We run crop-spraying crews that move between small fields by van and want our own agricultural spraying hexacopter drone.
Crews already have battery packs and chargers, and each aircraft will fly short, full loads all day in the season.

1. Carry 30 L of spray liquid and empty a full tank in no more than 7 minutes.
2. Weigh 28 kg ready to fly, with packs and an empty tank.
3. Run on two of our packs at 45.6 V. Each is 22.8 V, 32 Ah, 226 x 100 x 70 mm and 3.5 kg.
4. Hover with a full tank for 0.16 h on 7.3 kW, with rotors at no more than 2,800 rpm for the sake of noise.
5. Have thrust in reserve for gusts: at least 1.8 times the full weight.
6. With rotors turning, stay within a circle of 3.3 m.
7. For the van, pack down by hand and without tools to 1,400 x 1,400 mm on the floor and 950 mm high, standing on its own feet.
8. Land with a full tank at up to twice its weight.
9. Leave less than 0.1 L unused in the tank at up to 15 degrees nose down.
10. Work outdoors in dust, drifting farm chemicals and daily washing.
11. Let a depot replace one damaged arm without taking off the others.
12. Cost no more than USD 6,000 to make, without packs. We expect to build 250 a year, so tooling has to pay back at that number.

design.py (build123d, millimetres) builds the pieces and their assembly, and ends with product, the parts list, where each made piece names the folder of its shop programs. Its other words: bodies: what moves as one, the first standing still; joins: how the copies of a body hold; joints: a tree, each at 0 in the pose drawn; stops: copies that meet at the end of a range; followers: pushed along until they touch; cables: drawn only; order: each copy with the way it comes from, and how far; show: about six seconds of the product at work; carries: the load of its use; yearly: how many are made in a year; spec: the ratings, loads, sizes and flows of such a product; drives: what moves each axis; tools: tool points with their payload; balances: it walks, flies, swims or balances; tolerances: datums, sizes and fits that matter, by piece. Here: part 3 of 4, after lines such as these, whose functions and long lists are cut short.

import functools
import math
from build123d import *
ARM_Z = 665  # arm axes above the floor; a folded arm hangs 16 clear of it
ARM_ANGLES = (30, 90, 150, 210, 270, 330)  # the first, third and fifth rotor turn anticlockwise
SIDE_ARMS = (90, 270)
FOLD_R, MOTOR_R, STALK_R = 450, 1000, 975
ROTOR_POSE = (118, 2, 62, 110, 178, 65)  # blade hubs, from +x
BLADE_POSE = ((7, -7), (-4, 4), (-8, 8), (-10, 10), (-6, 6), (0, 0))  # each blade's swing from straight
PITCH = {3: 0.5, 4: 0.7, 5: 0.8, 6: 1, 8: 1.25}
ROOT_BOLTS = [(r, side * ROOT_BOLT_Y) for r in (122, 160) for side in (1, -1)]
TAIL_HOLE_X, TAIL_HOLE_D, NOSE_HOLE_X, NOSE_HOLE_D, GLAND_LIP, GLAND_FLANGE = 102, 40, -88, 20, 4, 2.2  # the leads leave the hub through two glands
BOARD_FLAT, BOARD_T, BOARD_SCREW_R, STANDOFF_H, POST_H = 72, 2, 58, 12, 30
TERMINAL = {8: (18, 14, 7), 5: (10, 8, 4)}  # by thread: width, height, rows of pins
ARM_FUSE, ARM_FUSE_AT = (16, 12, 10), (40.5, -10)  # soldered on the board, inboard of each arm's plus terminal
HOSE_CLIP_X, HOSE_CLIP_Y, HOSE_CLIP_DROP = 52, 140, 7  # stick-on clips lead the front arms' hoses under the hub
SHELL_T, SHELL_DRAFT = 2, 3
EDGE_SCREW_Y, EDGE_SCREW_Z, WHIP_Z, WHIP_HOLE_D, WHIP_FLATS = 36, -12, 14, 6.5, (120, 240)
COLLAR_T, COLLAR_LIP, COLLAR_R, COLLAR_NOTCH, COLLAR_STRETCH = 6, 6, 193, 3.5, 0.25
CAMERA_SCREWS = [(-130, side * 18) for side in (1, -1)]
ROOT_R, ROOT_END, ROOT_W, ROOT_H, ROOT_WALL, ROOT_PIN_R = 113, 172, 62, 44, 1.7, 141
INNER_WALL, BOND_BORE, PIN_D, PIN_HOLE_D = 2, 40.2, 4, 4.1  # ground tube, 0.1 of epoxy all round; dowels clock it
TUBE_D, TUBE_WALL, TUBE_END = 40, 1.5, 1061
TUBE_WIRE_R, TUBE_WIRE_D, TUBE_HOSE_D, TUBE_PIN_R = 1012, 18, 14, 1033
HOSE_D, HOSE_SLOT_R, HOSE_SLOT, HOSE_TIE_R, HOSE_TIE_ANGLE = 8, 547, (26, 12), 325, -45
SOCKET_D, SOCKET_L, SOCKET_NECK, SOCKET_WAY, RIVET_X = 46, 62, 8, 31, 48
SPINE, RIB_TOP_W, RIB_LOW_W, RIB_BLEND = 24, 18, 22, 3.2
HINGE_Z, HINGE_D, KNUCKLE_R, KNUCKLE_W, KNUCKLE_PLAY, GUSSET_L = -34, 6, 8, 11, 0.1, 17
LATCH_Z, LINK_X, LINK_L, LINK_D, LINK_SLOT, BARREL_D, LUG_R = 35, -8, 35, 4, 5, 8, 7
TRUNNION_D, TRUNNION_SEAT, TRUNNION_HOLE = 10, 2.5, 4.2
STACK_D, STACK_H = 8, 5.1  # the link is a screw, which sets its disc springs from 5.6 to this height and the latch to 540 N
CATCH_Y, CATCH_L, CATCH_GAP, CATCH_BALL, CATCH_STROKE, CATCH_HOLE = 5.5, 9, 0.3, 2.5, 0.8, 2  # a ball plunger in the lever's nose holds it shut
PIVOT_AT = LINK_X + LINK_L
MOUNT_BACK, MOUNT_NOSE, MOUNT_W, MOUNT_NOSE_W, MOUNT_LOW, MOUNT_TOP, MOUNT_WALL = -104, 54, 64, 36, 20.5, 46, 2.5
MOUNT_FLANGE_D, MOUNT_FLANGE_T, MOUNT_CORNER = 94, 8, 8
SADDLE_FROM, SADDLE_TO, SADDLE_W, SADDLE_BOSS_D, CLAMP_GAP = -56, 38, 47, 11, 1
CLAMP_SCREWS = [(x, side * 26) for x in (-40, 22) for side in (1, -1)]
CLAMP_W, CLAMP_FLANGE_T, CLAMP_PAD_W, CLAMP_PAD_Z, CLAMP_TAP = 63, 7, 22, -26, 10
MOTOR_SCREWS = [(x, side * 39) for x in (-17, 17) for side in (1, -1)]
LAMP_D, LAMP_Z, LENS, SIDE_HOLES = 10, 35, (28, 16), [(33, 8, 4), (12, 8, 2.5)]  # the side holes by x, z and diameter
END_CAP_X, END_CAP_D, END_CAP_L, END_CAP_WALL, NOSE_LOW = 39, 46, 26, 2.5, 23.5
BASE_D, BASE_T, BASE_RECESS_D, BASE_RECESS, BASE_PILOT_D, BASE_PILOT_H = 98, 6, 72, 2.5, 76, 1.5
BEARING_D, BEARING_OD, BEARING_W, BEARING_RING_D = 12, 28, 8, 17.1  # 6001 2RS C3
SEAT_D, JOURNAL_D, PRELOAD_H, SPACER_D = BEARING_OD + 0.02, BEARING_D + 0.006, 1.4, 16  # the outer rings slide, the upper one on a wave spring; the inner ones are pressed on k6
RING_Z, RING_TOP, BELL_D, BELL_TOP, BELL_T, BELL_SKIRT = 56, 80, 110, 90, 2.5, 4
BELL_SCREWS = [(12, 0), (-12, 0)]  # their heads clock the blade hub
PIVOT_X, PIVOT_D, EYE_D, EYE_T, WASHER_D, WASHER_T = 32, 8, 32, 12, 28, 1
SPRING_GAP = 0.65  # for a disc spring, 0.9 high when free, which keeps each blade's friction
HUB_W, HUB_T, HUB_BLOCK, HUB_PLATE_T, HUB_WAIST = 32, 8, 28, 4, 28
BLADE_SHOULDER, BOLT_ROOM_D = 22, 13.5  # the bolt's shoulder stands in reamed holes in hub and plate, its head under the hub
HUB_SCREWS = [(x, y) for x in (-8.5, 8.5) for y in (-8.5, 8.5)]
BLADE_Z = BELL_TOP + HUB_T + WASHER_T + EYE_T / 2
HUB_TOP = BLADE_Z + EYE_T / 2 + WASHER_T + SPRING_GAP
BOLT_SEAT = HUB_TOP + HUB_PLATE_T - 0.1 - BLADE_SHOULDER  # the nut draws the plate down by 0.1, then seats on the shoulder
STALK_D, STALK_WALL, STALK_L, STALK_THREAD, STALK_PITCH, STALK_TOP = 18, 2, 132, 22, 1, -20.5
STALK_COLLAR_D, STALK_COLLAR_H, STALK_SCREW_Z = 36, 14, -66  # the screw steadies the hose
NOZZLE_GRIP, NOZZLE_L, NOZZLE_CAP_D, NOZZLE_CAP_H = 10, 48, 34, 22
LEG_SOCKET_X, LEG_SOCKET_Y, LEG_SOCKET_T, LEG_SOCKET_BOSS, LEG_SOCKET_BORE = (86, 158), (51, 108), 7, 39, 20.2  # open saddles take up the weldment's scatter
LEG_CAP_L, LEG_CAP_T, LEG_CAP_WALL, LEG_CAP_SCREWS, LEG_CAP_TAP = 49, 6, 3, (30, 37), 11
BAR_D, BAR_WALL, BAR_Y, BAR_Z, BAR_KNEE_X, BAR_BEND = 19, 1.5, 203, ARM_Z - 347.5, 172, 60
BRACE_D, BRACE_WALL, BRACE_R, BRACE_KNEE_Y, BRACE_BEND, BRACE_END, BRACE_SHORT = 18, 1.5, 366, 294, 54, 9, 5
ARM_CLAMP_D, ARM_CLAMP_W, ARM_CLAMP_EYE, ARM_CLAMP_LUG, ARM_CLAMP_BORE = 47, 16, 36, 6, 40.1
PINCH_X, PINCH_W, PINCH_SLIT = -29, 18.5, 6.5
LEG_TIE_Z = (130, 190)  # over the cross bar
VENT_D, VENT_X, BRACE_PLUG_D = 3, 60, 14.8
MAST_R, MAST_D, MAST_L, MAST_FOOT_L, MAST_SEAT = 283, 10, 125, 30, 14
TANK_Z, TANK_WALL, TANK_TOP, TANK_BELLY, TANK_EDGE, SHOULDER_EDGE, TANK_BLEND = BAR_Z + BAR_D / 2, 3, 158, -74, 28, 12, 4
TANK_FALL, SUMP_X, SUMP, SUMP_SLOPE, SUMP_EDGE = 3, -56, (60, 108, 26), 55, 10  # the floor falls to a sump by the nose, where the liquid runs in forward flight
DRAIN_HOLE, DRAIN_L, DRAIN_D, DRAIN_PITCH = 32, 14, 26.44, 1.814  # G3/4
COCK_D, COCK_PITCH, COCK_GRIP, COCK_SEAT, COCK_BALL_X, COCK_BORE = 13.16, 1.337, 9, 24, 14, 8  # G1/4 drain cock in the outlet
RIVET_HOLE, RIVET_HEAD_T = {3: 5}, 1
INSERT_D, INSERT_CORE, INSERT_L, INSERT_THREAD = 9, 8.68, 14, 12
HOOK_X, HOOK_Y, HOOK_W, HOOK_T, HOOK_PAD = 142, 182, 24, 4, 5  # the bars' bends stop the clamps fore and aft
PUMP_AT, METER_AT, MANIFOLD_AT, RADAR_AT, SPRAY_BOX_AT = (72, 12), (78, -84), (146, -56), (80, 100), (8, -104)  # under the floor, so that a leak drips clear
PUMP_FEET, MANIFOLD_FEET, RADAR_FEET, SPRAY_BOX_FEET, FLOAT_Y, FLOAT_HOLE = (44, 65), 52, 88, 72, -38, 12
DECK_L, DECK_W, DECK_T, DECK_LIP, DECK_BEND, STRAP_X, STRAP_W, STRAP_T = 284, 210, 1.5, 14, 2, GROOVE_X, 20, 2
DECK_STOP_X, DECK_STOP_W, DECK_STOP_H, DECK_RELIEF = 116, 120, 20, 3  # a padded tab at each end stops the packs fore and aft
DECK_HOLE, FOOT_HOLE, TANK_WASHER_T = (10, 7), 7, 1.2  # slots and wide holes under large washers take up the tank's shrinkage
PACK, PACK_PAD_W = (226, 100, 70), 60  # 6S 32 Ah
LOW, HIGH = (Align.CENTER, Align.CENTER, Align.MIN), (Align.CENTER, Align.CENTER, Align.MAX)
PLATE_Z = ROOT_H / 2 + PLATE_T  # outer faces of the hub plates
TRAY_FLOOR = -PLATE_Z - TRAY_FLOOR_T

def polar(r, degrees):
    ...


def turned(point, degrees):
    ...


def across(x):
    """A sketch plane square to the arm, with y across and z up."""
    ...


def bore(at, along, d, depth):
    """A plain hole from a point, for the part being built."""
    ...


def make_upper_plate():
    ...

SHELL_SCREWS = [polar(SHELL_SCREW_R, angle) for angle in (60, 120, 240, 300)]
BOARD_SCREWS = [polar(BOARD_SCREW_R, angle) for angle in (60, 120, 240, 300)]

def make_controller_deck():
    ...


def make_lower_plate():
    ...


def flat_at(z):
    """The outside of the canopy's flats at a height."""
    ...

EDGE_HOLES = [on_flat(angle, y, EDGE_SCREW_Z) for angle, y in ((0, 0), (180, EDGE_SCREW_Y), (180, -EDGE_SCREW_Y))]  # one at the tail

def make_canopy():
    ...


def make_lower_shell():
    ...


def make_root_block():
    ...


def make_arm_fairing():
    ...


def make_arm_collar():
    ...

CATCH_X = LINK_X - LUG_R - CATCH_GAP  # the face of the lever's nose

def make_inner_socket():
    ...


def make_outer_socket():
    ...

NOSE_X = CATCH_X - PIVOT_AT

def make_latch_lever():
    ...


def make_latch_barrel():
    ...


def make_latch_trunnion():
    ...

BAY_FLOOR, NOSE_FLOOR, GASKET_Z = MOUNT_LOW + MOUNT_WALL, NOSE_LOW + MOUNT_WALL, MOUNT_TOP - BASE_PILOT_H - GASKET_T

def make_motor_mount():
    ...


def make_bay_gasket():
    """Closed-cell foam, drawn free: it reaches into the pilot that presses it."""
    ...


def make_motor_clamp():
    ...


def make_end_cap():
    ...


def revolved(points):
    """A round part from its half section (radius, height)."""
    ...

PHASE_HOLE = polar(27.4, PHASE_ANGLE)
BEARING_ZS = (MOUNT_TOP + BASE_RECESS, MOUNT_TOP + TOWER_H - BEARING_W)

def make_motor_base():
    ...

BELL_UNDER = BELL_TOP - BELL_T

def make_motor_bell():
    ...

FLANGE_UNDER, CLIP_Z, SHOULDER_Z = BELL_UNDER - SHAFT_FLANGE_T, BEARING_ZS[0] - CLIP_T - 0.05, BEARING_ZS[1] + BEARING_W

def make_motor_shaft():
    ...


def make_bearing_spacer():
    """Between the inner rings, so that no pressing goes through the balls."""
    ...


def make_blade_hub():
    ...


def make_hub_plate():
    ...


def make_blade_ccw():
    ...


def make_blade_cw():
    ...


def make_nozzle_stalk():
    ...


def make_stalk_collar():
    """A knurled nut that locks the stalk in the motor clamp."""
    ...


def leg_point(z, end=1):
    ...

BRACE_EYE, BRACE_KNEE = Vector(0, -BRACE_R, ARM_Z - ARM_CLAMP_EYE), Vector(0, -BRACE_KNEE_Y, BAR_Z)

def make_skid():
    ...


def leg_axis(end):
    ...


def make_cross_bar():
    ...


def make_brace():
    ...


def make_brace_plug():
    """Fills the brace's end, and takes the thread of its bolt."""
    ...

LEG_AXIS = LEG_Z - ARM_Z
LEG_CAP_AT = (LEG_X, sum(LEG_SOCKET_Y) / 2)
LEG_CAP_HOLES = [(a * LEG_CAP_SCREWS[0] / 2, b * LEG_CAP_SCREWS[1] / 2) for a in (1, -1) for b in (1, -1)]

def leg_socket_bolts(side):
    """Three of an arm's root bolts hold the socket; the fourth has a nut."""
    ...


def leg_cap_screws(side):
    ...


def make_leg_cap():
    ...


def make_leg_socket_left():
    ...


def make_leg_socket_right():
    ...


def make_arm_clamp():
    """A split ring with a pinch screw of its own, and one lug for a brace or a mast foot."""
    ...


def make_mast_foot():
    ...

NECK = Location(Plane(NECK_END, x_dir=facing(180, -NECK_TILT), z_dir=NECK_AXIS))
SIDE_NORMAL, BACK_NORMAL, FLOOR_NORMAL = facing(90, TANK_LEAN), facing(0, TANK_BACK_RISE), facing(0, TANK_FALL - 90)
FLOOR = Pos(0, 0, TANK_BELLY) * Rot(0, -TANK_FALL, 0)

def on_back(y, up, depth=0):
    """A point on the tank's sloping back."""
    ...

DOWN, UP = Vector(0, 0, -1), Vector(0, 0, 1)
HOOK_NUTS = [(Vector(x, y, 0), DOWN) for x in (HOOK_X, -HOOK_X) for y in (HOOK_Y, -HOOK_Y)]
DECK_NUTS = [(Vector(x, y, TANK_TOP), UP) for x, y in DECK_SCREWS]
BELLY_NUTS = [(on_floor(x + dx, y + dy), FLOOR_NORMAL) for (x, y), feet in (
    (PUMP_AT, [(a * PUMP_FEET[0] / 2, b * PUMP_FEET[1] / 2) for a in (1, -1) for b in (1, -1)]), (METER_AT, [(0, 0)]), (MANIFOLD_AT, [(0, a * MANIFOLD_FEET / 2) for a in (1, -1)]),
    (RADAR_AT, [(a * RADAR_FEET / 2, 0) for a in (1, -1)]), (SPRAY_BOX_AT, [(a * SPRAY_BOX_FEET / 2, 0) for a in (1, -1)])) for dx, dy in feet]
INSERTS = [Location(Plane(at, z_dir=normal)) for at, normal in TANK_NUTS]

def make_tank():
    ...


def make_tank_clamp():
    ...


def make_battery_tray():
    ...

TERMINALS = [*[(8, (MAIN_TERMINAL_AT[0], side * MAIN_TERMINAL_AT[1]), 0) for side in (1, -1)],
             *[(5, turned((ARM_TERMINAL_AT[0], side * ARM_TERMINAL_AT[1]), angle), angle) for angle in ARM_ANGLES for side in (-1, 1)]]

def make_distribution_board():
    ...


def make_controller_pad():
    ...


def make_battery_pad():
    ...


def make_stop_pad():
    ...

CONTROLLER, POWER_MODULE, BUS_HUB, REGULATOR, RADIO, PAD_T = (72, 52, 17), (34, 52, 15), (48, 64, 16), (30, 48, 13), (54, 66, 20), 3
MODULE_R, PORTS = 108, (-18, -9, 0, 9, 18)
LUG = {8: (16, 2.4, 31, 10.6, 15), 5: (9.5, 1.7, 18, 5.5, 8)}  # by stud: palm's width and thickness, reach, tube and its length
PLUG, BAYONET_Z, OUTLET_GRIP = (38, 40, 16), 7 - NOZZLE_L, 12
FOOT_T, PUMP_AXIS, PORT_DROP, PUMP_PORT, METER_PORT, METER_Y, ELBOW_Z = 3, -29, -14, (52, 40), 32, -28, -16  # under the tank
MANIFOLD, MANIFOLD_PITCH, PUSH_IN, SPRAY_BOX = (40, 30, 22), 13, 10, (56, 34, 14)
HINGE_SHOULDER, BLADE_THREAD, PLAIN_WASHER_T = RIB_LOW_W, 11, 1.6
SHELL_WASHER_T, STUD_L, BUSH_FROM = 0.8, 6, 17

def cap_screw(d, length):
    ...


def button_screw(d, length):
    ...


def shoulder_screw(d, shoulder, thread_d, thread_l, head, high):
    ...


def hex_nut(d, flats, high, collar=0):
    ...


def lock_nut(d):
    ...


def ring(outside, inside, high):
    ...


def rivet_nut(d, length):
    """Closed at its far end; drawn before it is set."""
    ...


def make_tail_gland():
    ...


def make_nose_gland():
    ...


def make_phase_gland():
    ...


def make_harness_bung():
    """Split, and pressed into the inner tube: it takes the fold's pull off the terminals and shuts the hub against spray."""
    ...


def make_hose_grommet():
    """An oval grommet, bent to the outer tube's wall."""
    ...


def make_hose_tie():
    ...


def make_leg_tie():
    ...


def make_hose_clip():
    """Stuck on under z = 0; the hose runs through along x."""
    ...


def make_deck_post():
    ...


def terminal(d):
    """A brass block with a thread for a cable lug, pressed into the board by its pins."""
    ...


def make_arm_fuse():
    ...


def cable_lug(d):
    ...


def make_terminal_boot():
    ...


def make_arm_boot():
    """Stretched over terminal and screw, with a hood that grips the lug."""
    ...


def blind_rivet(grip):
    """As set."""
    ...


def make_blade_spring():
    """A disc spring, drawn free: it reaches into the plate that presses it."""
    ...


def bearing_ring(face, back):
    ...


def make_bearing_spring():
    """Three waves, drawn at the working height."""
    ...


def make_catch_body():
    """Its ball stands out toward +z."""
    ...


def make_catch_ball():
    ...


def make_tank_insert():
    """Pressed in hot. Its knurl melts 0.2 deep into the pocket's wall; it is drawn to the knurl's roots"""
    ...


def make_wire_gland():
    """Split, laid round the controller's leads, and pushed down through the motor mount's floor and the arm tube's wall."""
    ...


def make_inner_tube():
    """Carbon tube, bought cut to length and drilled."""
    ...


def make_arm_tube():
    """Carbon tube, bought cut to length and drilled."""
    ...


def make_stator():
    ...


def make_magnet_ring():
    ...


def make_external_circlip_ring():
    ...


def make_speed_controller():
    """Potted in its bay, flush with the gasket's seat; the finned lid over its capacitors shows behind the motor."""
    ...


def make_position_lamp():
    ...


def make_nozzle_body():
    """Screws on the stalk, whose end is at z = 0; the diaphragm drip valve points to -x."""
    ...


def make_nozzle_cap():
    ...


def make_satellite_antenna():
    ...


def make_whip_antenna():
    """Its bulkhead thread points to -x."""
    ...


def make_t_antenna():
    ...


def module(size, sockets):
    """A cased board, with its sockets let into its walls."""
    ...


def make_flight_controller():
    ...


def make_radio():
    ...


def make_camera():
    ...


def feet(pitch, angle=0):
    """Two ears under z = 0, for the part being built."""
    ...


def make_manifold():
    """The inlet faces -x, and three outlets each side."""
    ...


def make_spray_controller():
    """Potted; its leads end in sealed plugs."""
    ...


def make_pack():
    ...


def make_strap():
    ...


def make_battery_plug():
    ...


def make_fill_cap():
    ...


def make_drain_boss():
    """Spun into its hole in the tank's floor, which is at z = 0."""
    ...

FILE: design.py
def make_outlet():
    """Screws into the drain boss, whose end is at z = 0: a low mesh filter above, an elbow for 12 mm hose toward +y, and a branch for the drain cock toward -x."""
    blank = revolved([(0, 29), (11, 29), (11, OUTLET_GRIP), (DRAIN_D / 2, OUTLET_GRIP), (DRAIN_D / 2, 0), (18, 0), (18, -5), (10, -5), (10, -26), (0, -26)])
    with BuildPart() as outlet:
        add(blank)
        add(Solid.make_cylinder(9, 30, Plane((0, 0, ELBOW_Z), z_dir=(0, 1, 0))))
        add(Solid.make_cylinder(9.5, COCK_SEAT, Plane((0, 0, ELBOW_Z), z_dir=(-1, 0, 0))))
        bore((0, 0, ELBOW_Z - 4), UP, 12, 47)
        bore((0, 0, ELBOW_Z), (0, 1, 0), 12.2, 30)
        bore((0, 0, ELBOW_Z), (-1, 0, 0), COCK_BORE, COCK_SEAT)
        bore((-COCK_SEAT, 0, ELBOW_Z), (1, 0, 0), COCK_D, COCK_GRIP + 2)
        for z in (15.5, 23):
            for angle in (0, 90):
                bore((*polar(-20, angle), z), polar(1, angle), 6, 40)
    return outlet.part


def make_cock_body():
    """About its ball: the thread points to -x, the spout to +x."""
    with BuildPart() as body:
        with BuildSketch(across(-COCK_BALL_X)):
            RegularPolygon(17 / 2, 6, major_radius=False)
        extrude(amount=COCK_BALL_X + 9)
        add(Solid.make_cylinder(COCK_D / 2, COCK_GRIP, Plane((-COCK_BALL_X, 0, 0), z_dir=(-1, 0, 0))))
        add(Solid.make_cylinder(5.5, 20, across(0)))
        Cylinder(5, 12, align=LOW)
        bore((-COCK_BALL_X - COCK_GRIP, 0, 0), (1, 0, 0), COCK_BORE, 50)
        Sphere(6.05, mode=Mode.SUBTRACT)
        bore((0, 0, 0), UP, 5.1, 12)
    return body.part


def make_cock_handle():
    """With its ball, drawn shut."""
    with BuildPart() as handle:
        Sphere(6)
        Cylinder(2.5, 13, align=LOW)
        bore((0, -10, 0), (0, 1, 0), COCK_BORE, 20)
        with BuildSketch(Plane.XY.offset(12.2)):
            Circle(5)
            SlotOverall(26, 5, rotation=90)
        extrude(amount=8)
    return handle.part

def make_pump_body():
    """Hangs from its feet at z = 0: motor toward -x, diaphragm head toward +x, with its inlet on the -y side."""
    with BuildPart() as pump:
        Box(PUMP_FEET[0] + 16, PUMP_FEET[1] + 16, FOOT_T, align=HIGH)
        Box(50, 24, 10, align=HIGH)
        add(Solid.make_cylinder(24, 72, Plane((-40, 0, PUMP_AXIS), z_dir=(1, 0, 0))))
        with BuildSketch(across(32)), Locations((0, PUMP_AXIS)):
            RectangleRounded(50, 50, 8)
        extrude(amount=40)
        add(Solid.make_cylinder(8, 2 * PUMP_PORT[1], Plane((PUMP_PORT[0], -PUMP_PORT[1], PORT_DROP), z_dir=(0, 1, 0))))
        bore((PUMP_PORT[0], -PUMP_PORT[1], PORT_DROP), (0, 1, 0), 8.2, 2 * PUMP_PORT[1])
        bore((PUMP_PORT[0], -PUMP_PORT[1], PORT_DROP), (0, 1, 0), 12.2, PUSH_IN)
        bore((-34, 0, PUMP_AXIS), (1, 0, 0), 34.1, 52)
        bore((-40, 0, PUMP_AXIS), (1, 0, 0), 8.1, 76)
        with GridLocations(*PUMP_FEET, 2, 2):
            Cylinder(FOOT_HOLE / 2, 2 * FOOT_T, mode=Mode.SUBTRACT)
    return pump.part


def make_pump_rotor():
    with BuildPart() as rotor:
        add(Solid.make_cylinder(17, 51.8, Plane((-33.9, 0, PUMP_AXIS), z_dir=(1, 0, 0))))
        add(Solid.make_cylinder(4, 75, Plane((-40, 0, PUMP_AXIS), z_dir=(1, 0, 0))))
    return rotor.part


def make_flow_meter():
    """Hangs by the tab at its origin; the hose runs through along x."""
    with BuildPart() as meter:
        with BuildSketch(), Locations((0, -12)):
            SlotCenterToCenter(24, 16, rotation=90)
        extrude(amount=-FOOT_T)
        with Locations((0, METER_Y, 0)):
            Cylinder(18, 26, align=HIGH)
        add(Solid.make_cylinder(6.5, 2 * METER_PORT, Plane((-METER_PORT, METER_Y, PORT_DROP), z_dir=(1, 0, 0))))
        bore((-METER_PORT, METER_Y, PORT_DROP), (1, 0, 0), 8.2, 2 * METER_PORT)
        Cylinder(FOOT_HOLE / 2, 2 * FOOT_T, mode=Mode.SUBTRACT)
    return meter.part


def make_radar():
    with BuildPart() as radar:
        Box(62, 72, 18, align=HIGH)
        fillet(radar.edges().filter_by(Axis.Z), 8)
        feet(RADAR_FEET, 90)
    return radar.part


def make_level_switch():
    """Pushed up through the tank's floor in its barbed rubber bung, whose wall is squeezed by a sixth."""
    return revolved([(0, -10), (5, -10), (5, -3), (10, -3), (10, 0), (FLOAT_HOLE / 2 + 0.4, 0), (FLOAT_HOLE / 2 + 0.4, TANK_WALL), (FLOAT_HOLE / 2 + 0.9, TANK_WALL + 0.5), (4, 9), (4, 22), (0, 22)])


# ---------------------------------------------------------------- places

def pointing(at, normal):
    return Location(Plane(at, z_dir=normal))


def rear_leg(z, side):
    """Across a rear leg at a height, with x aft and y inboard."""
    at, down = leg_point(z), leg_axis(1)
    axis = Vector(side * down.X, -down.Y, side * down.Z)
    return Location(Plane((at.X, -side * at.Y, z), x_dir=Vector(1, 0, 0) - axis * axis.X, z_dir=axis))


FLIP = Rot(180, 0, 0)
HUB, TANK = Pos(0, 0, ARM_Z), Pos(0, 0, TANK_Z)
ARMS = [HUB * Rot(0, 0, angle) for angle in ARM_ANGLES]
FOLDS = [arm * Pos(FOLD_R, 0, 0) for arm in ARMS]
MOTORS = [arm * Pos(MOTOR_R, 0, 0) for arm in ARMS]
ROTORS = [motor * Rot(0, 0, pose - angle) for motor, pose, angle in zip(MOTORS, ROTOR_POSE, ARM_ANGLES)]
PIVOTS = [[rotor * Rot(0, 0, half) * Pos(PIVOT_X, 0, 0) for half in (0, 180)] for rotor in ROTORS]
BLADES = [[pivot * Pos(0, 0, BLADE_Z) * Rot(0, 0, swing) for pivot, swing in zip(pair, pose)] for pair, pose in zip(PIVOTS, BLADE_POSE)]
NOZZLES = [arm * Pos(STALK_R, 0, STALK_TOP - STALK_L) for arm in ARMS]
SIDES = [Rot(0, 0, 0), Rot(0, 0, 180)]  # the -y and the +y side
SIDE_PLACES = [HUB * Rot(0, 0, angle) for angle in SIDE_ARMS[::-1]]
CLAMPS = [*[arm * Pos(BRACE_R, 0, 0) * Rot(180, 0, 0) * Location(across(0)) for arm in SIDE_PLACES], *[arm * Pos(MAST_R, 0, 0) * Location(across(0)) for arm in SIDE_PLACES]]
MASTS = [arm * Pos(MAST_R, 0, ARM_CLAMP_EYE) for arm in SIDE_PLACES]
BRACE_AXIS = (BRACE_EYE - BRACE_KNEE).normalized()
BRACE_PLUGS = [side * Location(Plane(BRACE_EYE, x_dir=(1, 0, 0), z_dir=BRACE_AXIS)) for side in SIDES]
MAST_FROM = MAST_FOOT_L - BRACE_END - MAST_SEAT
LEG_CAPS = [HUB * Pos(end * LEG_CAP_AT[0], side * LEG_CAP_AT[1], LEG_AXIS) for side in (-1, 1) for end in (1, -1)]
ROOT_NUTS = [(x, y) for angle in ARM_ANGLES for x, y in (turned(bolt, angle) for bolt in ROOT_BOLTS) if angle in SIDE_ARMS or abs(y) < LEG_SOCKET_Y[0]]
LATCHES = [fold * Pos(PIVOT_AT, 0, LATCH_Z) for fold in FOLDS]
CATCHES = [fold * Pos(CATCH_X, CATCH_Y, LATCH_Z) * Rot(0, 90, 0) for fold in FOLDS]
BOARD = HUB * Pos(0, 0, STANDOFF_H - ROOT_H / 2)
FUSES = [BOARD * Rot(0, 0, angle) * Pos(*ARM_FUSE_AT, BOARD_T) for angle in ARM_ANGLES]
TERMINAL_PLACES = {size: [BOARD * Location((*at, BOARD_T), angle) for d, at, angle in TERMINALS if d == size] for size in TERMINAL}
LUGS = {d: [place * Pos(0, 0, TERMINAL[d][1]) for place in places] for d, places in TERMINAL_PLACES.items()}
MODULES = {name: HUB * Rot(0, 0, angle) * Pos(MODULE_R, 0, PLATE_Z) for name, angle in (("Bus hub", 0), ("Power module", 60), ("Radio", 180), ("Regulator", 300))}
FLIGHT = HUB * Pos(0, 0, PLATE_Z + PAD_T)
CAMERA = HUB * Pos(CAMERA_SCREWS[0][0], 0, TRAY_FLOOR)
WHIPS = [HUB * Rot(0, 0, angle) * Pos(flat_at(WHIP_Z), 0, WHIP_Z) * Rot(0, -SHELL_DRAFT, 0) for angle in WHIP_FLATS]
EDGE_SCREWS = [HUB * pointing(*hole) for hole in EDGE_HOLES]
FLOOR_PLACES = [HUB * Pos(x, y, TRAY_FLOOR) * FLIP for x, y in [*SHELL_SCREWS, *BOARD_SCREWS]]
EDGE_NUT_DEPTH = SHELL_T + RIVET_HEAD_T
UNDER = TANK * FLOOR
PUMP, METER, RADAR, DISTRIBUTOR, SPRAY_CONTROL = [UNDER * Location(at, angle) for at, angle in ((PUMP_AT, 180), (METER_AT, 180), (RADAR_AT, 90), (MANIFOLD_AT, 0), (SPRAY_BOX_AT, 0))]
DRAIN = UNDER * Pos(SUMP_X, 0, -SUMP[2])
OUTLET, LEVEL = DRAIN * Pos(0, 0, -DRAIN_L), DRAIN * Pos(0, FLOAT_Y, 0)
COCK = OUTLET * Pos(-COCK_SEAT - COCK_BALL_X, 0, ELBOW_Z) * Rot(0, 180, 0)
LEG_TIES = [rear_leg(BAR_Z + z, side) for side in (-1, 1) for z in LEG_TIE_Z]
HOSE_CLIPS = [HUB * Pos(end * HOSE_CLIP_X, side * HOSE_CLIP_Y, TRAY_FLOOR) for side in (-1, 1) for end in (1, -1)]
DECK = TANK * Pos(0, 0, TANK_TOP)
PACKS = [DECK * Pos(0, side * (PACK[1] / 2 + 0.5), DECK_T + PAD_T) for side in (-1, 1)]
HOOKS = [Location(Plane((at.X, math.copysign(BAR_Y, at.Y), BAR_Z), x_dir=(0, -at.Y, 0), z_dir=(-at.Y, 0, 0))) for at, _ in HOOK_NUTS]
PLUGS = [TANK * Location(Plane(on_back(y, up), x_dir=(0, -y, 0), z_dir=BACK_NORMAL)) * Rot(0, 0, math.copysign(turn, -y)) for y, up, turn in ((-56, 48, 25), (58, 66, 25))]
T_ANTENNA, T_LEAN, T_STEM, T_GRIP = Pos(2, -210, ARM_Z - 190), 40, 70, 30


def point(place, x=0, y=0, z=0):
    return [round(v, 3) for v in (place * Pos(x, y, z)).position]


def way(place, x, y, z):
    return [round(b - a, 6) for a, b in zip(place.position, (place * Pos(x, y, z)).position)]


if __name__ == "__main__":
    upper_plate, lower_plate, lower_shell, canopy = make_upper_plate(), make_lower_plate(), make_lower_shell(), make_canopy()
    inner_tube, root_block, fairing, arm_collar, arm_tube = make_inner_tube(), make_root_block(), make_arm_fairing(), make_arm_collar(), make_arm_tube()
    inner_socket, outer_socket, lever, barrel, trunnion = make_inner_socket(), make_outer_socket(), make_latch_lever(), make_latch_barrel(), make_latch_trunnion()
    mount, motor_clamp, end_cap, speed_controller, lamp = make_motor_mount(), make_motor_clamp(), make_end_cap(), make_speed_controller(), make_position_lamp()
    base, stator, magnet_ring, bell, shaft, circlip = make_motor_base(), make_stator(), make_magnet_ring(), make_motor_bell(), make_motor_shaft(), make_external_circlip_ring()
    blade_hub, hub_plate, blade_ccw, blade_cw = make_blade_hub(), make_hub_plate(), make_blade_ccw(), make_blade_cw()
    stalk, stalk_collar, nozzle_body, nozzle_cap = make_nozzle_stalk(), make_stalk_collar(), make_nozzle_body(), make_nozzle_cap()
    skid, cross_bar, brace, socket_left, socket_right = make_skid(), make_cross_bar(), make_brace(), make_leg_socket_left(), make_leg_socket_right()
    arm_clamp, mast_foot, satellite, whip, tank_clamp = make_arm_clamp(), make_mast_foot(), make_satellite_antenna(), make_whip_antenna(), make_tank_clamp()
    pack, strap, plug, mast = make_pack(), make_strap(), make_battery_plug(), ring(MAST_D, MAST_D - 2, MAST_L)
    outer_ring, inner_ring = bearing_ring(BEARING_RING_D + 0.2, BEARING_OD), bearing_ring(BEARING_RING_D, BEARING_D)
    washer, standoff, whip_nut, tank_nut, edge_nut = ring(WASHER_D, PIVOT_D + 0.2, WASHER_T), hex_nut(3, 5.5, STANDOFF_H), hex_nut(6, 10, 3), make_tank_insert(), rivet_nut(3, 9)
    blade_bolt, hinge_pin = shoulder_screw(PIVOT_D, BLADE_SHOULDER, 6, BLADE_THREAD, 13, 4), shoulder_screw(HINGE_D, HINGE_SHOULDER, 5, 8, 10, 3)
    m5x55, m5x20, m4x45, m4x35, m4x20, m4x16, m4x14, m3x8 = [cap_screw(*size) for size in ((5, 55), (5, 20), (4, 45), (4, 35), (4, 20), (4, 16), (4, 14), (3, 8))]
    m8x12, m5x16, m5x12, m5x8, m3x10, m3x6, m3x5 = [button_screw(*size) for size in ((8, 12), (5, 16), (5, 12), (5, 8), (3, 10), (3, 6), (3, 5))]
    m6_nut, m5_nut, m3_nut = lock_nut(6), lock_nut(5), lock_nut(3)
    shell_washer, m6_washer, m8_washer = ring(9, 3.2, SHELL_WASHER_T), ring(12, 6.4, PLAIN_WASHER_T), ring(16, 8.4, PLAIN_WASHER_T)
    post, wire_gland, brace_plug, leg_cap, bung, hose_grommet, hose_tie = make_deck_post(), make_wire_gland(), make_brace_plug(), make_leg_cap(), make_harness_bung(), make_hose_grommet(), make_hose_tie()
    phase_gland, battery_pad, stop_pad, tank_washer = make_phase_gland(), make_battery_pad(), make_stop_pad(), ring(15, 5.3, TANK_WASHER_T)
    root_pin, mount_pin, inner_rivet, outer_rivet = ring(PIN_D, 0, 14), ring(PIN_D, 0, 8), *[blind_rivet((SOCKET_D - TUBE_D) / 2 + wall + 0.1) for wall in (INNER_WALL, TUBE_WALL)]
    stack, catch_body, catch_ball = ring(STACK_D, 4.2, STACK_H), make_catch_body(), make_catch_ball()
    spacer, bearing_spring, blade_spring, gasket = make_bearing_spacer(), make_bearing_spring(), make_blade_spring(), make_bay_gasket()
    leg_tie, hose_clip, arm_fuse = make_leg_tie(), make_hose_clip(), make_arm_fuse()
    main_terminal, arm_terminal, main_lug, arm_lug, boot, arm_boot = terminal(8), terminal(5), cable_lug(8), cable_lug(5), make_terminal_boot(), make_arm_boot()
    assembly = Compound(children=[
        HUB * Pos(0, 0, -PLATE_Z) * lower_plate,  # Lower plate-1
        HUB * Pos(0, 0, ROOT_H / 2) * upper_plate,  # Upper plate-1
        HUB * Pos(TAIL_HOLE_X, 0, -ROOT_H / 2) * make_tail_gland(),  # Tail gland-1
        HUB * Pos(NOSE_HOLE_X, 0, -ROOT_H / 2) * make_nose_gland(),  # Nose gland-1
        HUB * lower_shell,  # Lower shell-1
        HUB * canopy,  # Canopy-1
        *[place * Pos(0, 0, SHELL_WASHER_T) * m3x10 for place in EDGE_SCREWS],  # Canopy screw
        *[place * shell_washer for place in EDGE_SCREWS],  # Canopy washer
        *[place * Pos(0, 0, -EDGE_NUT_DEPTH) * edge_nut for place in EDGE_SCREWS],  # Shell rivet nut
        *[place * Pos(0, 0, SHELL_WASHER_T) * m3x10 for place in FLOOR_PLACES],  # Floor screw
        *[place * shell_washer for place in FLOOR_PLACES],  # Floor washer
        *[HUB * Pos(x, y, -ROOT_H / 2) * m3_nut for x, y in SHELL_SCREWS],  # Floor nut
        *[HUB * Pos(x, y, -ROOT_H / 2) * standoff for x, y in BOARD_SCREWS],  # Standoff
        BOARD * make_distribution_board(),  # Distribution board-1
        *[place * arm_fuse for place in FUSES],  # Arm fuse
        *[place * main_terminal for place in TERMINAL_PLACES[8]],  # Main terminal
        *[place * main_lug for place in LUGS[8]],  # Main lug
        *[place * Pos(0, 0, LUG[8][1]) * m8_washer for place in LUGS[8]],  # Main terminal washer
        *[place * Pos(0, 0, LUG[8][1] + PLAIN_WASHER_T) * m8x12 for place in LUGS[8]],  # Main terminal screw
        *[place * boot for place in TERMINAL_PLACES[8]],  # Terminal boot
        *[place * arm_terminal for place in TERMINAL_PLACES[5]],  # Arm terminal
        *[place * arm_lug for place in LUGS[5]],  # Arm lug
        *[place * Pos(0, 0, LUG[5][1]) * m5x8 for place in LUGS[5]],  # Arm terminal screw
        *[place * arm_boot for place in TERMINAL_PLACES[5]],  # Arm boot
        *[BOARD * Pos(x, y, BOARD_T) * post for x, y in BOARD_SCREWS],  # Deck post
        HUB * Pos(0, 0, ROOT_H / 2) * make_controller_deck(),  # Controller deck-1
        *[HUB * Pos(x, y, PLATE_Z) * m3x6 for x, y in BOARD_SCREWS],  # Deck screw
        *[place * hose_clip for place in HOSE_CLIPS],  # Hose clip
        CAMERA * make_camera(),  # Camera-1
        *[HUB * Pos(x, y, -ROOT_H / 2) * m3x10 for x, y in CAMERA_SCREWS],  # Camera screw
        HUB * Pos(0, 0, PLATE_Z) * make_controller_pad(),  # Controller pad-1
        FLIGHT * make_flight_controller(),  # Flight controller-1
        MODULES["Bus hub"] * module(BUS_HUB, [*[(-BUS_HUB[0] / 2, y) for y in PORTS], (-8, -BUS_HUB[1] / 2)]),  # Bus hub-1
        MODULES["Power module"] * module(POWER_MODULE, [(-POWER_MODULE[0] / 2, y) for y in (-10, 10)]),  # Power module-1
        MODULES["Regulator"] * module(REGULATOR, [(-REGULATOR[0] / 2, -10), (0, REGULATOR[1] / 2), (0, -REGULATOR[1] / 2)]),  # Regulator-1
        MODULES["Radio"] * make_radio(),  # Radio-1
        *[place * whip for place in WHIPS],  # Whip antenna
        *[place * Pos(-SHELL_T, 0, 0) * Rot(0, -90, 0) * whip_nut for place in WHIPS],  # Antenna nut
        T_ANTENNA * make_t_antenna(),  # T antenna-1
        *[arm * inner_tube for arm in ARMS],  # Inner tube
        *[arm * root_block for arm in ARMS],  # Root block
        *[arm * Pos(ROOT_PIN_R, ROOT_W / 2, 0) * Rot(90, 0, 0) * root_pin for arm in ARMS],  # Root pin
        *[arm * bung for arm in ARMS],  # Harness bung
        *[arm * fairing for arm in ARMS],  # Arm fairing
        *[arm * Pos(HOSE_TIE_R, 0, 0) * hose_tie for arm in ARMS],  # Hose tie
        *[arm * Location(across(COLLAR_R)) * arm_collar for arm in ARMS],  # Arm collar
        *[arm * Pos(r, y, PLATE_Z) * m5x55 for arm in ARMS for r, y in ROOT_BOLTS],  # Root bolt
        *[HUB * Pos(x, y, -PLATE_Z) * FLIP * m5_nut for x, y in ROOT_NUTS],  # Root nut
        *[fold * inner_socket for fold in FOLDS],  # Inner socket
        *[fold * outer_socket for fold in FOLDS],  # Outer socket
        *[fold * pointing((-RIVET_X, side * SOCKET_D / 2, 0), (0, side, 0)) * inner_rivet for fold in FOLDS for side in (1, -1)],  # Inner rivet
        *[fold * pointing((RIVET_X, side * SOCKET_D / 2, 0), (0, side, 0)) * outer_rivet for fold in FOLDS for side in (1, -1)],  # Outer rivet
        *[fold * Pos(0, RIB_LOW_W / 2, HINGE_Z) * Rot(-90, 0, 0) * hinge_pin for fold in FOLDS],  # Hinge pin
        *[fold * Pos(0, -RIB_LOW_W / 2, HINGE_Z) * Rot(90, 0, 0) * m5_nut for fold in FOLDS],  # Hinge nut
        *[fold * Pos(LINK_X, 0, LATCH_Z) * Rot(90, 0, 0) * barrel for fold in FOLDS],  # Latch barrel
        *[latch * Rot(90, 0, 0) * trunnion for latch in LATCHES],  # Latch trunnion
        *[latch * Pos(TRUNNION_SEAT, 0, 0) * Rot(0, 90, 0) * stack for latch in LATCHES],  # Latch spring stack
        *[latch * Pos(TRUNNION_SEAT + STACK_H, 0, 0) * Rot(0, 90, 0) * m4x45 for latch in LATCHES],  # Latch link
        *[latch * Rot(90, 0, 0) * lever for latch in LATCHES],  # Latch lever
        *[place * catch_body for place in CATCHES],  # Catch plunger
        *[place * catch_ball for place in CATCHES],  # Catch ball
        *[arm * arm_tube for arm in ARMS],  # Arm tube
        *[arm * Pos(HOSE_SLOT_R, 0, 0) * hose_grommet for arm in ARMS],  # Hose grommet
        *[arm * Pos(TUBE_PIN_R, 0, NOSE_FLOOR) * FLIP * mount_pin for arm in ARMS],  # Mount pin
        *[motor * mount for motor in MOTORS],  # Motor mount
        *[arm * Pos(TUBE_WIRE_R, 0, 0) * wire_gland for arm in ARMS],  # Wire gland
        *[motor * motor_clamp for motor in MOTORS],  # Motor clamp
        *[motor * Pos(x, y, -CLAMP_GAP / 2 - CLAMP_FLANGE_T) * FLIP * m4x16 for motor in MOTORS for x, y in CLAMP_SCREWS],  # Clamp screw
        *[motor * Pos(END_CAP_X, 0, 0) * Rot(0, 90, 0) * end_cap for motor in MOTORS],  # End cap
        *[motor * speed_controller for motor in MOTORS],  # Speed controller
        *[motor * Pos(MOUNT_NOSE, 0, LAMP_Z) * Rot(0, 90, 0) * lamp for motor in MOTORS],  # Position lamp
        *[motor * Pos(0, 0, GASKET_Z) * gasket for motor in MOTORS],  # Bay gasket
        *[motor * Pos(0, 0, MOUNT_TOP) * base for motor in MOTORS],  # Motor base
        *[motor * Pos(x, y, MOUNT_TOP - MOUNT_FLANGE_T) * FLIP * m4x14 for motor in MOTORS for x, y in MOTOR_SCREWS],  # Motor screw
        *[motor * Pos(*PHASE_HOLE, MOUNT_TOP + BASE_T) * phase_gland for motor in MOTORS],  # Phase gland
        *[motor * stator for motor in MOTORS],  # Stator
        *[motor * Pos(0, 0, z) * outer_ring for z in BEARING_ZS for motor in MOTORS],  # Bearing outer ring
        *[motor * Pos(0, 0, z) * inner_ring for z in BEARING_ZS for motor in MOTORS],  # Bearing inner ring
        *[motor * Pos(0, 0, BEARING_ZS[1] - PRELOAD_H) * bearing_spring for motor in MOTORS],  # Bearing spring
        *[rotor * Pos(0, 0, BEARING_ZS[0] + BEARING_W) * spacer for rotor in ROTORS],  # Bearing spacer
        *[rotor * shaft for rotor in ROTORS],  # Motor shaft
        *[rotor * Pos(0, 0, CLIP_Z) * circlip for rotor in ROTORS],  # Shaft circlip
        *[rotor * magnet_ring for rotor in ROTORS],  # Magnet ring
        *[rotor * bell for rotor in ROTORS],  # Motor bell
        *[rotor * Pos(x, y, BELL_TOP) * m3x8 for rotor in ROTORS for x, y in BELL_SCREWS],  # Bell screw
        *[rotor * Pos(0, 0, BELL_TOP) * blade_hub for rotor in ROTORS],  # Blade hub
        *[rotor * Pos(0, 0, HUB_TOP) * hub_plate for rotor in ROTORS],  # Blade hub plate
        *[rotor * Pos(x, y, HUB_TOP + HUB_PLATE_T) * m4x35 for rotor in ROTORS for x, y in HUB_SCREWS],  # Hub screw
        *[pivot * Pos(0, 0, BOLT_SEAT) * FLIP * blade_bolt for pair in PIVOTS for pivot in pair],  # Blade bolt
        *[pivot * Pos(0, 0, HUB_TOP + HUB_PLATE_T) * m6_washer for pair in PIVOTS for pivot in pair],  # Blade nut washer
        *[pivot * Pos(0, 0, HUB_TOP + HUB_PLATE_T + PLAIN_WASHER_T) * m6_nut for pair in PIVOTS for pivot in pair],  # Blade nut
        *[pivot * Pos(0, 0, z) * washer for z in (BELL_TOP + HUB_T, BLADE_Z + EYE_T / 2) for pair in PIVOTS for pivot in pair],  # Friction washer
        *[pivot * Pos(0, 0, HUB_TOP - SPRING_GAP) * blade_spring for pair in PIVOTS for pivot in pair],  # Blade disc spring
        *[place * blade_ccw for pair in BLADES[0::2] for place in pair],  # Propeller blade CCW
        *[place * blade_cw for pair in BLADES[1::2] for place in pair],  # Propeller blade CW
        *[arm * Pos(STALK_R, 0, STALK_TOP) * stalk for arm in ARMS],  # Nozzle stalk
        *[arm * Pos(STALK_R, 0, CLAMP_PAD_Z) * stalk_collar for arm in ARMS],  # Stalk collar
        *[arm * pointing((STALK_R + STALK_D / 2, 0, STALK_TOP + STALK_SCREW_Z), (1, 0, 0)) * m3x5 for arm in ARMS],  # Stalk screw
        *[place * nozzle_body for place in NOZZLES],  # Nozzle body
        *[place * nozzle_cap for place in NOZZLES],  # Nozzle cap
        *[HUB * side * socket_left for side in SIDES],  # Leg socket left
        *[HUB * side * socket_right for side in SIDES],  # Leg socket right
        *[side * skid for side in SIDES],  # Skid
        *[side * cross_bar for side in SIDES],  # Cross bar
        *[side * brace for side in SIDES],  # Brace
        *[place * brace_plug for place in BRACE_PLUGS],  # Brace plug
        *[place * leg_cap for place in LEG_CAPS],  # Leg cap
        *[place * Pos(x, y, -CLAMP_GAP / 2 - LEG_CAP_T) * FLIP * m4x16 for place in LEG_CAPS for x, y in LEG_CAP_HOLES],  # Leg cap screw
        *[place * leg_tie for place in LEG_TIES],  # Leg tie
        *[place * arm_clamp for place in CLAMPS],  # Arm clamp
        *[place * Pos(PINCH_X, PINCH_W / 2, 0) * Rot(-90, 0, 0) * m4x20 for place in CLAMPS],  # Pinch screw
        *[place * Pos(BRACE_D / 2 + ARM_CLAMP_LUG, ARM_CLAMP_EYE, 0) * Rot(0, 90, 0) * m5x20 for place in CLAMPS],  # Arm clamp bolt
        *[place * mast_foot for place in MASTS],  # Mast foot
        *[place * Pos(0, 0, MAST_FROM) * mast for place in MASTS],  # Mast
        *[place * Pos(0, 0, MAST_FROM + MAST_L - 6) * satellite for place in MASTS],  # Satellite antenna
        TANK * make_tank(),  # Tank-1
        *[TANK * place * tank_nut for place in INSERTS],  # Tank insert
        TANK * NECK * make_fill_cap(),  # Fill cap-1
        DRAIN * make_drain_boss(),  # Drain boss-1
        OUTLET * make_outlet(),  # Outlet filter-1
        COCK * make_cock_body(),  # Drain cock-1
        COCK * make_cock_handle(),  # Drain cock handle-1
        LEVEL * make_level_switch(),  # Level switch-1
        *[place * tank_clamp for place in HOOKS],  # Tank clamp
        *[TANK * pointing(at + normal * HOOK_PAD, normal) * m5x16 for at, normal in HOOK_NUTS],  # Tank clamp screw
        PUMP * make_pump_body(),  # Pump body-1
        PUMP * make_pump_rotor(),  # Pump rotor-1
        METER * make_flow_meter(),  # Flow meter-1
        DISTRIBUTOR * make_manifold(),  # Spray manifold-1
        SPRAY_CONTROL * make_spray_controller(),  # Spray controller-1
        RADAR * make_radar(),  # Terrain radar-1

        *[TANK * pointing(at + normal * FOOT_T, normal) * tank_washer for at, normal in BELLY_NUTS],  # Belly washer
        *[TANK * pointing(at + normal * (FOOT_T + TANK_WASHER_T), normal) * m5x12 for at, normal in BELLY_NUTS],  # Belly screw
        DECK * make_battery_tray(),  # Battery tray-1
        *[TANK * pointing(at + normal * DECK_T, normal) * tank_washer for at, normal in DECK_NUTS],  # Tray washer
        *[TANK * pointing(at + normal * (DECK_T + TANK_WASHER_T), normal) * m5x12 for at, normal in DECK_NUTS],  # Tray screw
        *[DECK * side * Location(across(DECK_STOP_X - PAD_T)) * Pos(0, (DECK_STOP_H + DECK_T + PAD_T) / 2) * stop_pad for side in SIDES],  # Stop pad
        *[DECK * Pos(x, 0, DECK_T) * battery_pad for x in (STRAP_X, -STRAP_X)],  # Battery pad
        *[place * pack for place in PACKS],  # Battery pack
        *[DECK * Pos(x, 0, 0) * strap for x in (STRAP_X, -STRAP_X)],  # Battery strap
        *[place * plug for place in PLUGS],  # Battery plug
    ])


# ---------------------------------------------------------------- product

SIX = range(1, 7)
LEVER_OPEN, LEVER_END, LINK_OPEN, LINK_END, BLADE_END = 125, 128, 70, 152, (-102, 102)


def copies(name, first, count=1):
    return [f"{name}-{n}" for n in range(first, first + count)]


def of_arm(name, n, count=1):
    """The copies of a piece that belong to arm n."""
    return copies(name, (n - 1) * count + 1, count)


def blade_copy(n, half):
    return f"Propeller blade {'CCW' if n % 2 else 'CW'}-{(n - 1) // 2 * 2 + half + 1}"


def blade_joint(n, half):
    return f"blade {n}{'ab'[half]}"


def thread(male, d, start, end, pitch=None):
    return {"male": male, "d": d, "pitch": pitch or PITCH[d], "from": list(start), "to": list(end)}


def made(folder, material, finish, *threads):
    return {"folder": folder, "material": material, "finish": finish, **({"threads": list(threads)} if threads else {})}


def bought(name, material, finish, grams, *threads, **more):
    return {"bought": name, "material": material, "finish": finish, "grams": grams, **({"threads": list(threads)} if threads else {}), **more}


def standard(name):
    return {"bought": name, "finish": "stainless steel", "material": "stainless steel A2"}


def leg_socket_threads(side):
    foot = LEG_AXIS + CLAMP_GAP / 2
    return [*[thread(False, 5, (x, y, -PLATE_Z), (x, y, -PLATE_Z - LEG_SOCKET_T)) for x, y in leg_socket_bolts(side)],
            *[thread(False, 4, (x, y, foot), (x, y, foot + LEG_CAP_TAP)) for x, y in leg_cap_screws(side)]]


def terminal_thread(d):
    return thread(False, d, (0, 0, TERMINAL[d][1]), (0, 0, 1))


ALLOY, PROFILE, BLACK, SILVER = "aluminium 6061-T6", "aluminium 6063-T6", "#1e1e20 anodised", "aluminium"
MOTOR_KIT = "frameless outrunner motor 9620, 36 slots 42 poles, 100 KV, 48 V 3600 W peak, sensorless"
PUMP_UNIT = "diaphragm pump with brushless motor 48 V 80 W and driver, PWM input (stopped without a signal), 8 L/min, 4 bar bypass valve"
CATCH_UNIT = "ball plunger M4 x 9, slot, stainless steel, 4 to 9 N"
COCK_UNIT = "mini ball valve G1/4, PP with FKM seats, quarter turn, with spout"
NOZZLE_UNIT = "spray nozzle with diaphragm drip valve, 8 mm push-in inlet, quarter-turn cap and 110-02 flat-fan tip, 0.8 L/min at 3 bar"
pieces = {
    "Lower plate": made("lower_plate", ALLOY, BLACK),
    "Upper plate": made("upper_plate", ALLOY, BLACK),
    "Lower shell": made("lower_shell", "ASA", "#d81e1e plastic"),
    "Canopy": made("canopy", "ASA", "#e02420 plastic"),
    "Distribution board": made("distribution_board", "FR4", "green plastic"),
    "Controller pad": made("controller_pad", "foam", "black foam"),
    "Arm fairing": made("arm_fairing", "ASA", "#262628 plastic"),
    "Root block": made("root_block", PROFILE, SILVER),
    "Arm collar": made("arm_collar", "rubber EPDM", "black rubber"),
    "Inner socket": made("inner_socket", ALLOY, BLACK),
    "Outer socket": made("outer_socket", ALLOY, BLACK),
    # The lever's top is laser-marked HOLD MOTOR FIRST, in letters 4 high.
    "Latch lever": made("latch_lever", ALLOY, BLACK, thread(False, 4, (NOSE_X, 0, -CATCH_Y), (NOSE_X - CATCH_L, 0, -CATCH_Y))),
    "Latch barrel": made("latch_barrel", "stainless steel 303", "stainless steel", thread(False, 4, (-BARREL_D / 2, 0, 0), (BARREL_D / 2, 0, 0))),
    "Motor mount": made("motor_mount", ALLOY, SILVER, *[thread(False, 4, (x, y, CLAMP_GAP / 2), (x, y, CLAMP_GAP / 2 + CLAMP_TAP)) for x, y in CLAMP_SCREWS]),
    "Motor clamp": made("motor_clamp", ALLOY, SILVER, thread(False, STALK_D, (STALK_R - MOTOR_R, 0, CLAMP_PAD_Z), (STALK_R - MOTOR_R, 0, -TUBE_D / 2), STALK_PITCH)),
    "Bay gasket": made("bay_gasket", "foam", "black foam"),
    "End cap": made("end_cap", "ASA", "black plastic"),
    "Motor base": made("motor_base", ALLOY, SILVER, *[thread(False, 4, (x, y, 0), (x, y, BASE_T)) for x, y in MOTOR_SCREWS]),
    "Motor shaft": made("motor_shaft", "stainless steel 420", "stainless steel", *[thread(False, 4, (x, y, BELL_UNDER), (x, y, FLANGE_UNDER)) for x, y in HUB_SCREWS],
                        *[thread(False, 3, (x, y, BELL_UNDER), (x, y, FLANGE_UNDER)) for x, y in BELL_SCREWS]),
    "Bearing spacer": made("bearing_spacer", "stainless steel 303", "stainless steel"),
    "Motor bell": made("motor_bell", ALLOY, SILVER),
    "Blade hub": made("blade_hub", ALLOY, BLACK),
    "Blade hub plate": made("blade_hub_plate", ALLOY, BLACK),
    "Nozzle stalk": made("nozzle_stalk", ALLOY, BLACK, thread(True, STALK_D, (0, 0, 0), (0, 0, -STALK_THREAD), STALK_PITCH), thread(True, STALK_D, (0, 0, -STALK_L), (0, 0, STALK_THREAD - STALK_L), STALK_PITCH),
                         thread(False, 3, (STALK_D / 2, 0, STALK_SCREW_Z), (STALK_D / 2 - STALK_WALL, 0, STALK_SCREW_Z))),
    "Stalk collar": made("stalk_collar", "acetal (POM)", "black plastic", thread(False, STALK_D, (0, 0, 0), (0, 0, -STALK_COLLAR_H), STALK_PITCH)),
    "Leg socket left": made("leg_socket_left", ALLOY, BLACK, *leg_socket_threads(1)),
    "Leg socket right": made("leg_socket_right", ALLOY, BLACK, *leg_socket_threads(-1)),
    "Leg cap": made("leg_cap", ALLOY, BLACK),
    "Skid": made("skid", ALLOY, "black paint"),
    "Cross bar": made("cross_bar", ALLOY, "black paint"),
    "Brace": made("brace", ALLOY, "black paint"),
    "Arm clamp": made("arm_clamp", ALLOY, BLACK, thread(False, 4, (PINCH_X, -PINCH_SLIT / 2, 0), (PINCH_X, -PINCH_W / 2, 0))),
    "Mast foot": made("mast_foot", ALLOY, BLACK, thread(False, 5, (0, BRACE_D / 2, 0), (0, -BRACE_D / 2, 0))),
    "Tank": made("tank", "HDPE", "#ececf0 plastic"),
    "Tank clamp": made("tank_clamp", ALLOY, BLACK),
    "Battery tray": made("battery_tray", "aluminium 5052-H32", SILVER),
    "Battery pad": made("battery_pad", "foam", "black foam"),
    "Stop pad": made("stop_pad", "foam", "black foam"),
    "Controller deck": made("controller_deck", ALLOY, BLACK),
    "Latch trunnion": made("latch_trunnion", "stainless steel 303", "stainless steel"),
    "Brace plug": made("brace_plug", ALLOY, SILVER, thread(False, 5, (BRACE_PLUG_D / 2, 0, 0), (-BRACE_PLUG_D / 2, 0, 0))),
    "Tail gland": bought("split multi-hole cable grommet for a 40 mm hole, 2 mm panel", "rubber EPDM", "black rubber", 10.5, flexible=True),
    "Harness bung": bought("split tapered bung for a 36 mm bore, 14 long, with three cable holes", "rubber EPDM", "black rubber", 16),
    "Hose grommet": bought("oval rubber grommet for a 26 x 12 slot, 1.5 mm panel", "rubber EPDM", "black rubber", 0.7, flexible=True),
    "Hose tie": bought("cable tie 4.8 x 200, black nylon, 220 N", "PA6", "black plastic", 1.45, flexible=True),
    "Leg tie": bought("cable tie 4.8 x 120, black nylon, 220 N", "PA6", "black plastic", 0.95, flexible=True),
    "Hose clip": bought("self-adhesive clip for 8 mm hose, 18 x 18", "PA6", "black plastic", 1.1),
    "Inner tube": bought("carbon fibre tube 40 x 36, ground to 0.05, cut to length and drilled", "carbon fibre", "#262628 plastic", 122),
    # The rivets are set wet, in the epoxy that bonds the sockets: it seals their holes, and keeps them off carbon and aluminium.
    **{name: bought("sealed blind rivet 4 x 10, A4 stainless, dome, grip 4.5 to 6.5", "stainless steel 316", "stainless steel", 1.9, set=True) for name in ("Inner rivet", "Outer rivet")},
    "Latch spring stack": bought("stack of 12 stainless disc springs DIN 2093 A, 8 x 4.2 x 0.4, nested in threes, free 5.6, 540 N at 5.1", "stainless spring steel 301", "stainless steel", 1.4),
    "Catch plunger": bought(CATCH_UNIT, "stainless steel 303", "stainless steel", 0.67, thread(True, 4, (0, 0, -CATCH_L), (0, 0, 0))),
    "Catch ball": bought(CATCH_UNIT, "stainless steel 420", "stainless steel", 0.064),
    "Bearing spring": bought("wave spring washer for bearing 6001, 27.6 x 23 x 0.3, 40 N", "spring steel", "bright steel", 0.431, flexible=True),
    "Blade disc spring": bought("disc spring DIN 2093 C, 16 x 8.2 x 0.4, 154 N", "stainless spring steel 301", "stainless steel", 0.47, flexible=True),
    "Main terminal": bought("press-fit screw terminal M8, 49 pins, 350 A, 700 A for 30 s", "brass", "brass", 33, terminal_thread(8)),
    "Arm terminal": bought("press-fit screw terminal M5, 16 pins, 130 A", "brass", "brass", 6, terminal_thread(5)),
    "Arm fuse": bought("ceramic fuse 100 A, 80 V DC, breaking 10 kA, for soldering on a board, 16 x 12 x 10", "ceramic", "white plastic", 6),
    "Main lug": bought("bare ring terminal 35 mm2, M8", "copper", "tin", 11.1),
    "Arm lug": bought("bare ring terminal 6 mm2, M5", "copper", "tin", 2.3),
    "Terminal boot": bought("insulating boot for an 18 mm terminal", "silicone", "red rubber", 3),
    "Arm boot": bought("insulating boot for a 10 mm terminal and its lug", "silicone", "red rubber", 1.05),
    "Wire gland": bought("split flanged three-hole cable seal for an 18 mm hole", "rubber EPDM", "black rubber", 2.2),
    "Nose gland": bought("split two-hole cable grommet for a 20 mm hole, 2 mm panel", "rubber EPDM", "black rubber", 3.7, flexible=True),
    "Phase gland": bought("split three-hole cable grommet for a 14 mm hole, 3.5 mm panel", "rubber EPDM", "black rubber", 0.85, flexible=True),
    "Arm tube": bought("carbon fibre tube 40 x 37, ground to 0.05, cut to length and drilled", "carbon fibre", "#262628 plastic", 168),
    "Mast": bought("carbon fibre tube 10 x 8, cut to length", "carbon fibre", "black plastic", 6),
    "Stator": bought(MOTOR_KIT, "electrical steel and copper", "copper", 440),
    "Magnet ring": bought(MOTOR_KIT, "steel and neodymium magnets", "black paint", 170),
    "Bearing outer ring": {"bought": "BEARING 6001"},  # sealed both sides, C3 play
    "Bearing inner ring": {"bought": "BEARING 6001"},
    "Shaft circlip": bought("shaft circlip DIN 471 12 x 1, groove 11.5 x 1.1", "spring steel", "blackened spring steel", 0.496, flexible=True),
    "Speed controller": bought("potted sensorless FOC speed controller 14S 80 A, 150 A peak, with potted-in supply and signal leads, and sockets for phases and lamp", "aluminium", SILVER, 120),
    "Position lamp": bought("sealed LED position lamp 12 V 1 W, for a 10 mm hole", "PC", "clear", 3),
    **{f"Propeller blade {hand}": bought(f"folding propeller blade 37 x 11 inch {hand}, PA66-CF30, moulded-in 8 mm bush, rated 4200 rpm", "carbon-filled nylon", "#3c3d42 plastic", 138)
       for hand in ("CCW", "CW")},
    "Blade bolt": bought("low-head shoulder screw 8 x 22, M6 x 11, 12.9, zinc flake", "alloy steel 42CrMo4", "zinc steel", 14, thread(True, 6, (0, 0, -BLADE_SHOULDER), (0, 0, -BLADE_SHOULDER - BLADE_THREAD))),
    "Friction washer": bought("nylon washer 8.2 x 28 x 1", "PA6", "black plastic", 0.5),
    "Hinge pin": bought("low-head shoulder screw 6 x 22, M5 x 8, 12.9, zinc flake", "alloy steel 42CrMo4", "zinc steel", 8, thread(True, 5, (0, 0, -HINGE_SHOULDER), (0, 0, -HINGE_SHOULDER - 8))),
    **{name: bought("large washer ISO7093 M3, 9 x 0.8", "stainless steel 304", "stainless steel", 0.35) for name in ("Canopy washer", "Floor washer")},
    **{name: bought("large washer ISO7093 M5, 15 x 1.2", "stainless steel 304", "stainless steel", 1.47) for name in ("Belly washer", "Tray washer")},
    "Nozzle body": bought(NOZZLE_UNIT, "PA6", "black plastic", 26, thread(False, STALK_D, (0, 0, NOZZLE_GRIP), (0, 0, 0), STALK_PITCH)),
    "Nozzle cap": bought(NOZZLE_UNIT, "PA6", "#f0c814 plastic", 8),
    "Spray manifold": bought("push-in manifold for 8 mm hose, one in, six out", "acetal (POM)", "black plastic", 30),
    "Spray controller": bought("potted spray controller 12 V 2 W, two CAN ports, PWM output for a pump, 5 V supply and inputs for flow meter and level switch", "ASA", "black plastic", 45),
    "Drain cock": bought(COCK_UNIT, "PP", "black plastic", 5.2, thread(True, COCK_D, (-COCK_BALL_X - COCK_GRIP, 0, 0), (-COCK_BALL_X, 0, 0), COCK_PITCH)),
    "Drain cock handle": bought(COCK_UNIT, "PP", "#1450a0 plastic", 1.7),
    "Fill cap": bought("vented tank cap 100 mm with seal", "PP", "#1450a0 plastic", 70),
    "Drain boss": bought("spin-weld tank boss G3/4", "HDPE", "#ececf0 plastic", 10, thread(False, DRAIN_D, (0, 0, -DRAIN_L), (0, 0, TANK_WALL), DRAIN_PITCH)),
    "Outlet filter": bought("tank outlet G3/4 with seal, low 50 mesh filter, 12 mm push-in elbow and G1/4 drain port", "PP", "black plastic", 30,
                            thread(True, DRAIN_D, (0, 0, OUTLET_GRIP), (0, 0, 0), DRAIN_PITCH), thread(False, COCK_D, (-COCK_SEAT, 0, ELBOW_Z), (COCK_GRIP + 2 - COCK_SEAT, 0, ELBOW_Z), COCK_PITCH)),
    "Level switch": bought("liquid level switch 5 V in a rubber bung, 12 mm hole", "rubber EPDM", "black rubber", 10),
    "Pump body": bought(PUMP_UNIT, "PA6-GF30", "black plastic", 310),
    "Pump rotor": bought(PUMP_UNIT, "stainless steel", "stainless steel", 80),
    "Flow meter": bought("turbine flow meter 0.5 to 10 L/min, 5 V, 8 mm push-in", "acetal (POM)", "black plastic", 35),
    "Terrain radar": bought("24 GHz terrain radar 12 V 2 W, CAN", "ASA", "black plastic", 85),
    "Camera": bought("video camera 12 V 4 W with two lamps", "ASA", "black plastic", 60, *[thread(False, 3, (0, y, 0), (0, y, -8)) for _, y in CAMERA_SCREWS]),
    "Flight controller": bought("flight controller 5 V 3 W with inertial sensors, compass and barometer", "aluminium", BLACK, 85),
    "Bus hub": bought("CAN bus hub 12 V", "ABS", "black plastic", 45),
    "Power module": bought("power module 14S to 5 V 3 A, fused, with voltage sensing", "aluminium", BLACK, 40),
    "Regulator": bought("regulator 14S to 12 V 5 A, fused", "aluminium", BLACK, 35),
    "Radio": bought("radio and video link 12 V 8 W, fan-cooled", "aluminium", BLACK, 75),
    "Satellite antenna": bought("GNSS antenna 5 V, one of a heading pair", "ASA", "white plastic", 45),
    "Whip antenna": bought("2.4 GHz whip antenna with bulkhead socket", "TPU", "black plastic", 12, thread(True, 6, (0, 0, 0), (-8, 0, 0))),
    "T antenna": bought("900 MHz T antenna on its coaxial lead", "TPU", "black plastic", 8),
    "Battery pack": bought("lithium polymer battery 6S 22.8 V 32 Ah with protection and thermistor", "lithium polymer", "#d8d8dc plastic", 3500),
    "Battery strap": bought("hook-and-loop battery strap 20 mm", "webbing", "#c8c8cc fabric", 18, flexible=True),
    "Battery plug": bought("keyed anti-spark battery plug and socket, two poles, 300 A, 600 A for 30 s", "PA6-GF30", "black plastic", 80),
    "Tank insert": bought("heat-set insert M5 x 14, closed end, 9 over its knurl, for an 8.6 mm hole", "stainless steel 304", "stainless steel", 4.7, thread(False, 5, (0, 0, 0), (0, 0, -INSERT_THREAD))),
    "Shell rivet nut": bought("closed-end rivet nut M3", "aluminium", SILVER, 0.4, thread(False, 3, (0, 0, RIVET_HEAD_T), (0, 0, -7.5))),
    "Standoff": bought("hexagon standoff M3 x 12, female-female, 5.5 across flats, nickel-plated brass", "brass", "chrome", 2.2, thread(False, 3, (0, 0, 0), (0, 0, STANDOFF_H))),
    "Deck post": bought("male-female hexagon standoff M3 x 30 + 6, 5.5 across flats, nickel-plated brass", "brass", "chrome", 6.7,
                        thread(True, 3, (0, 0, 0), (0, 0, -STUD_L)), thread(False, 3, (0, 0, POST_H), (0, 0, POST_H - STUD_L))),
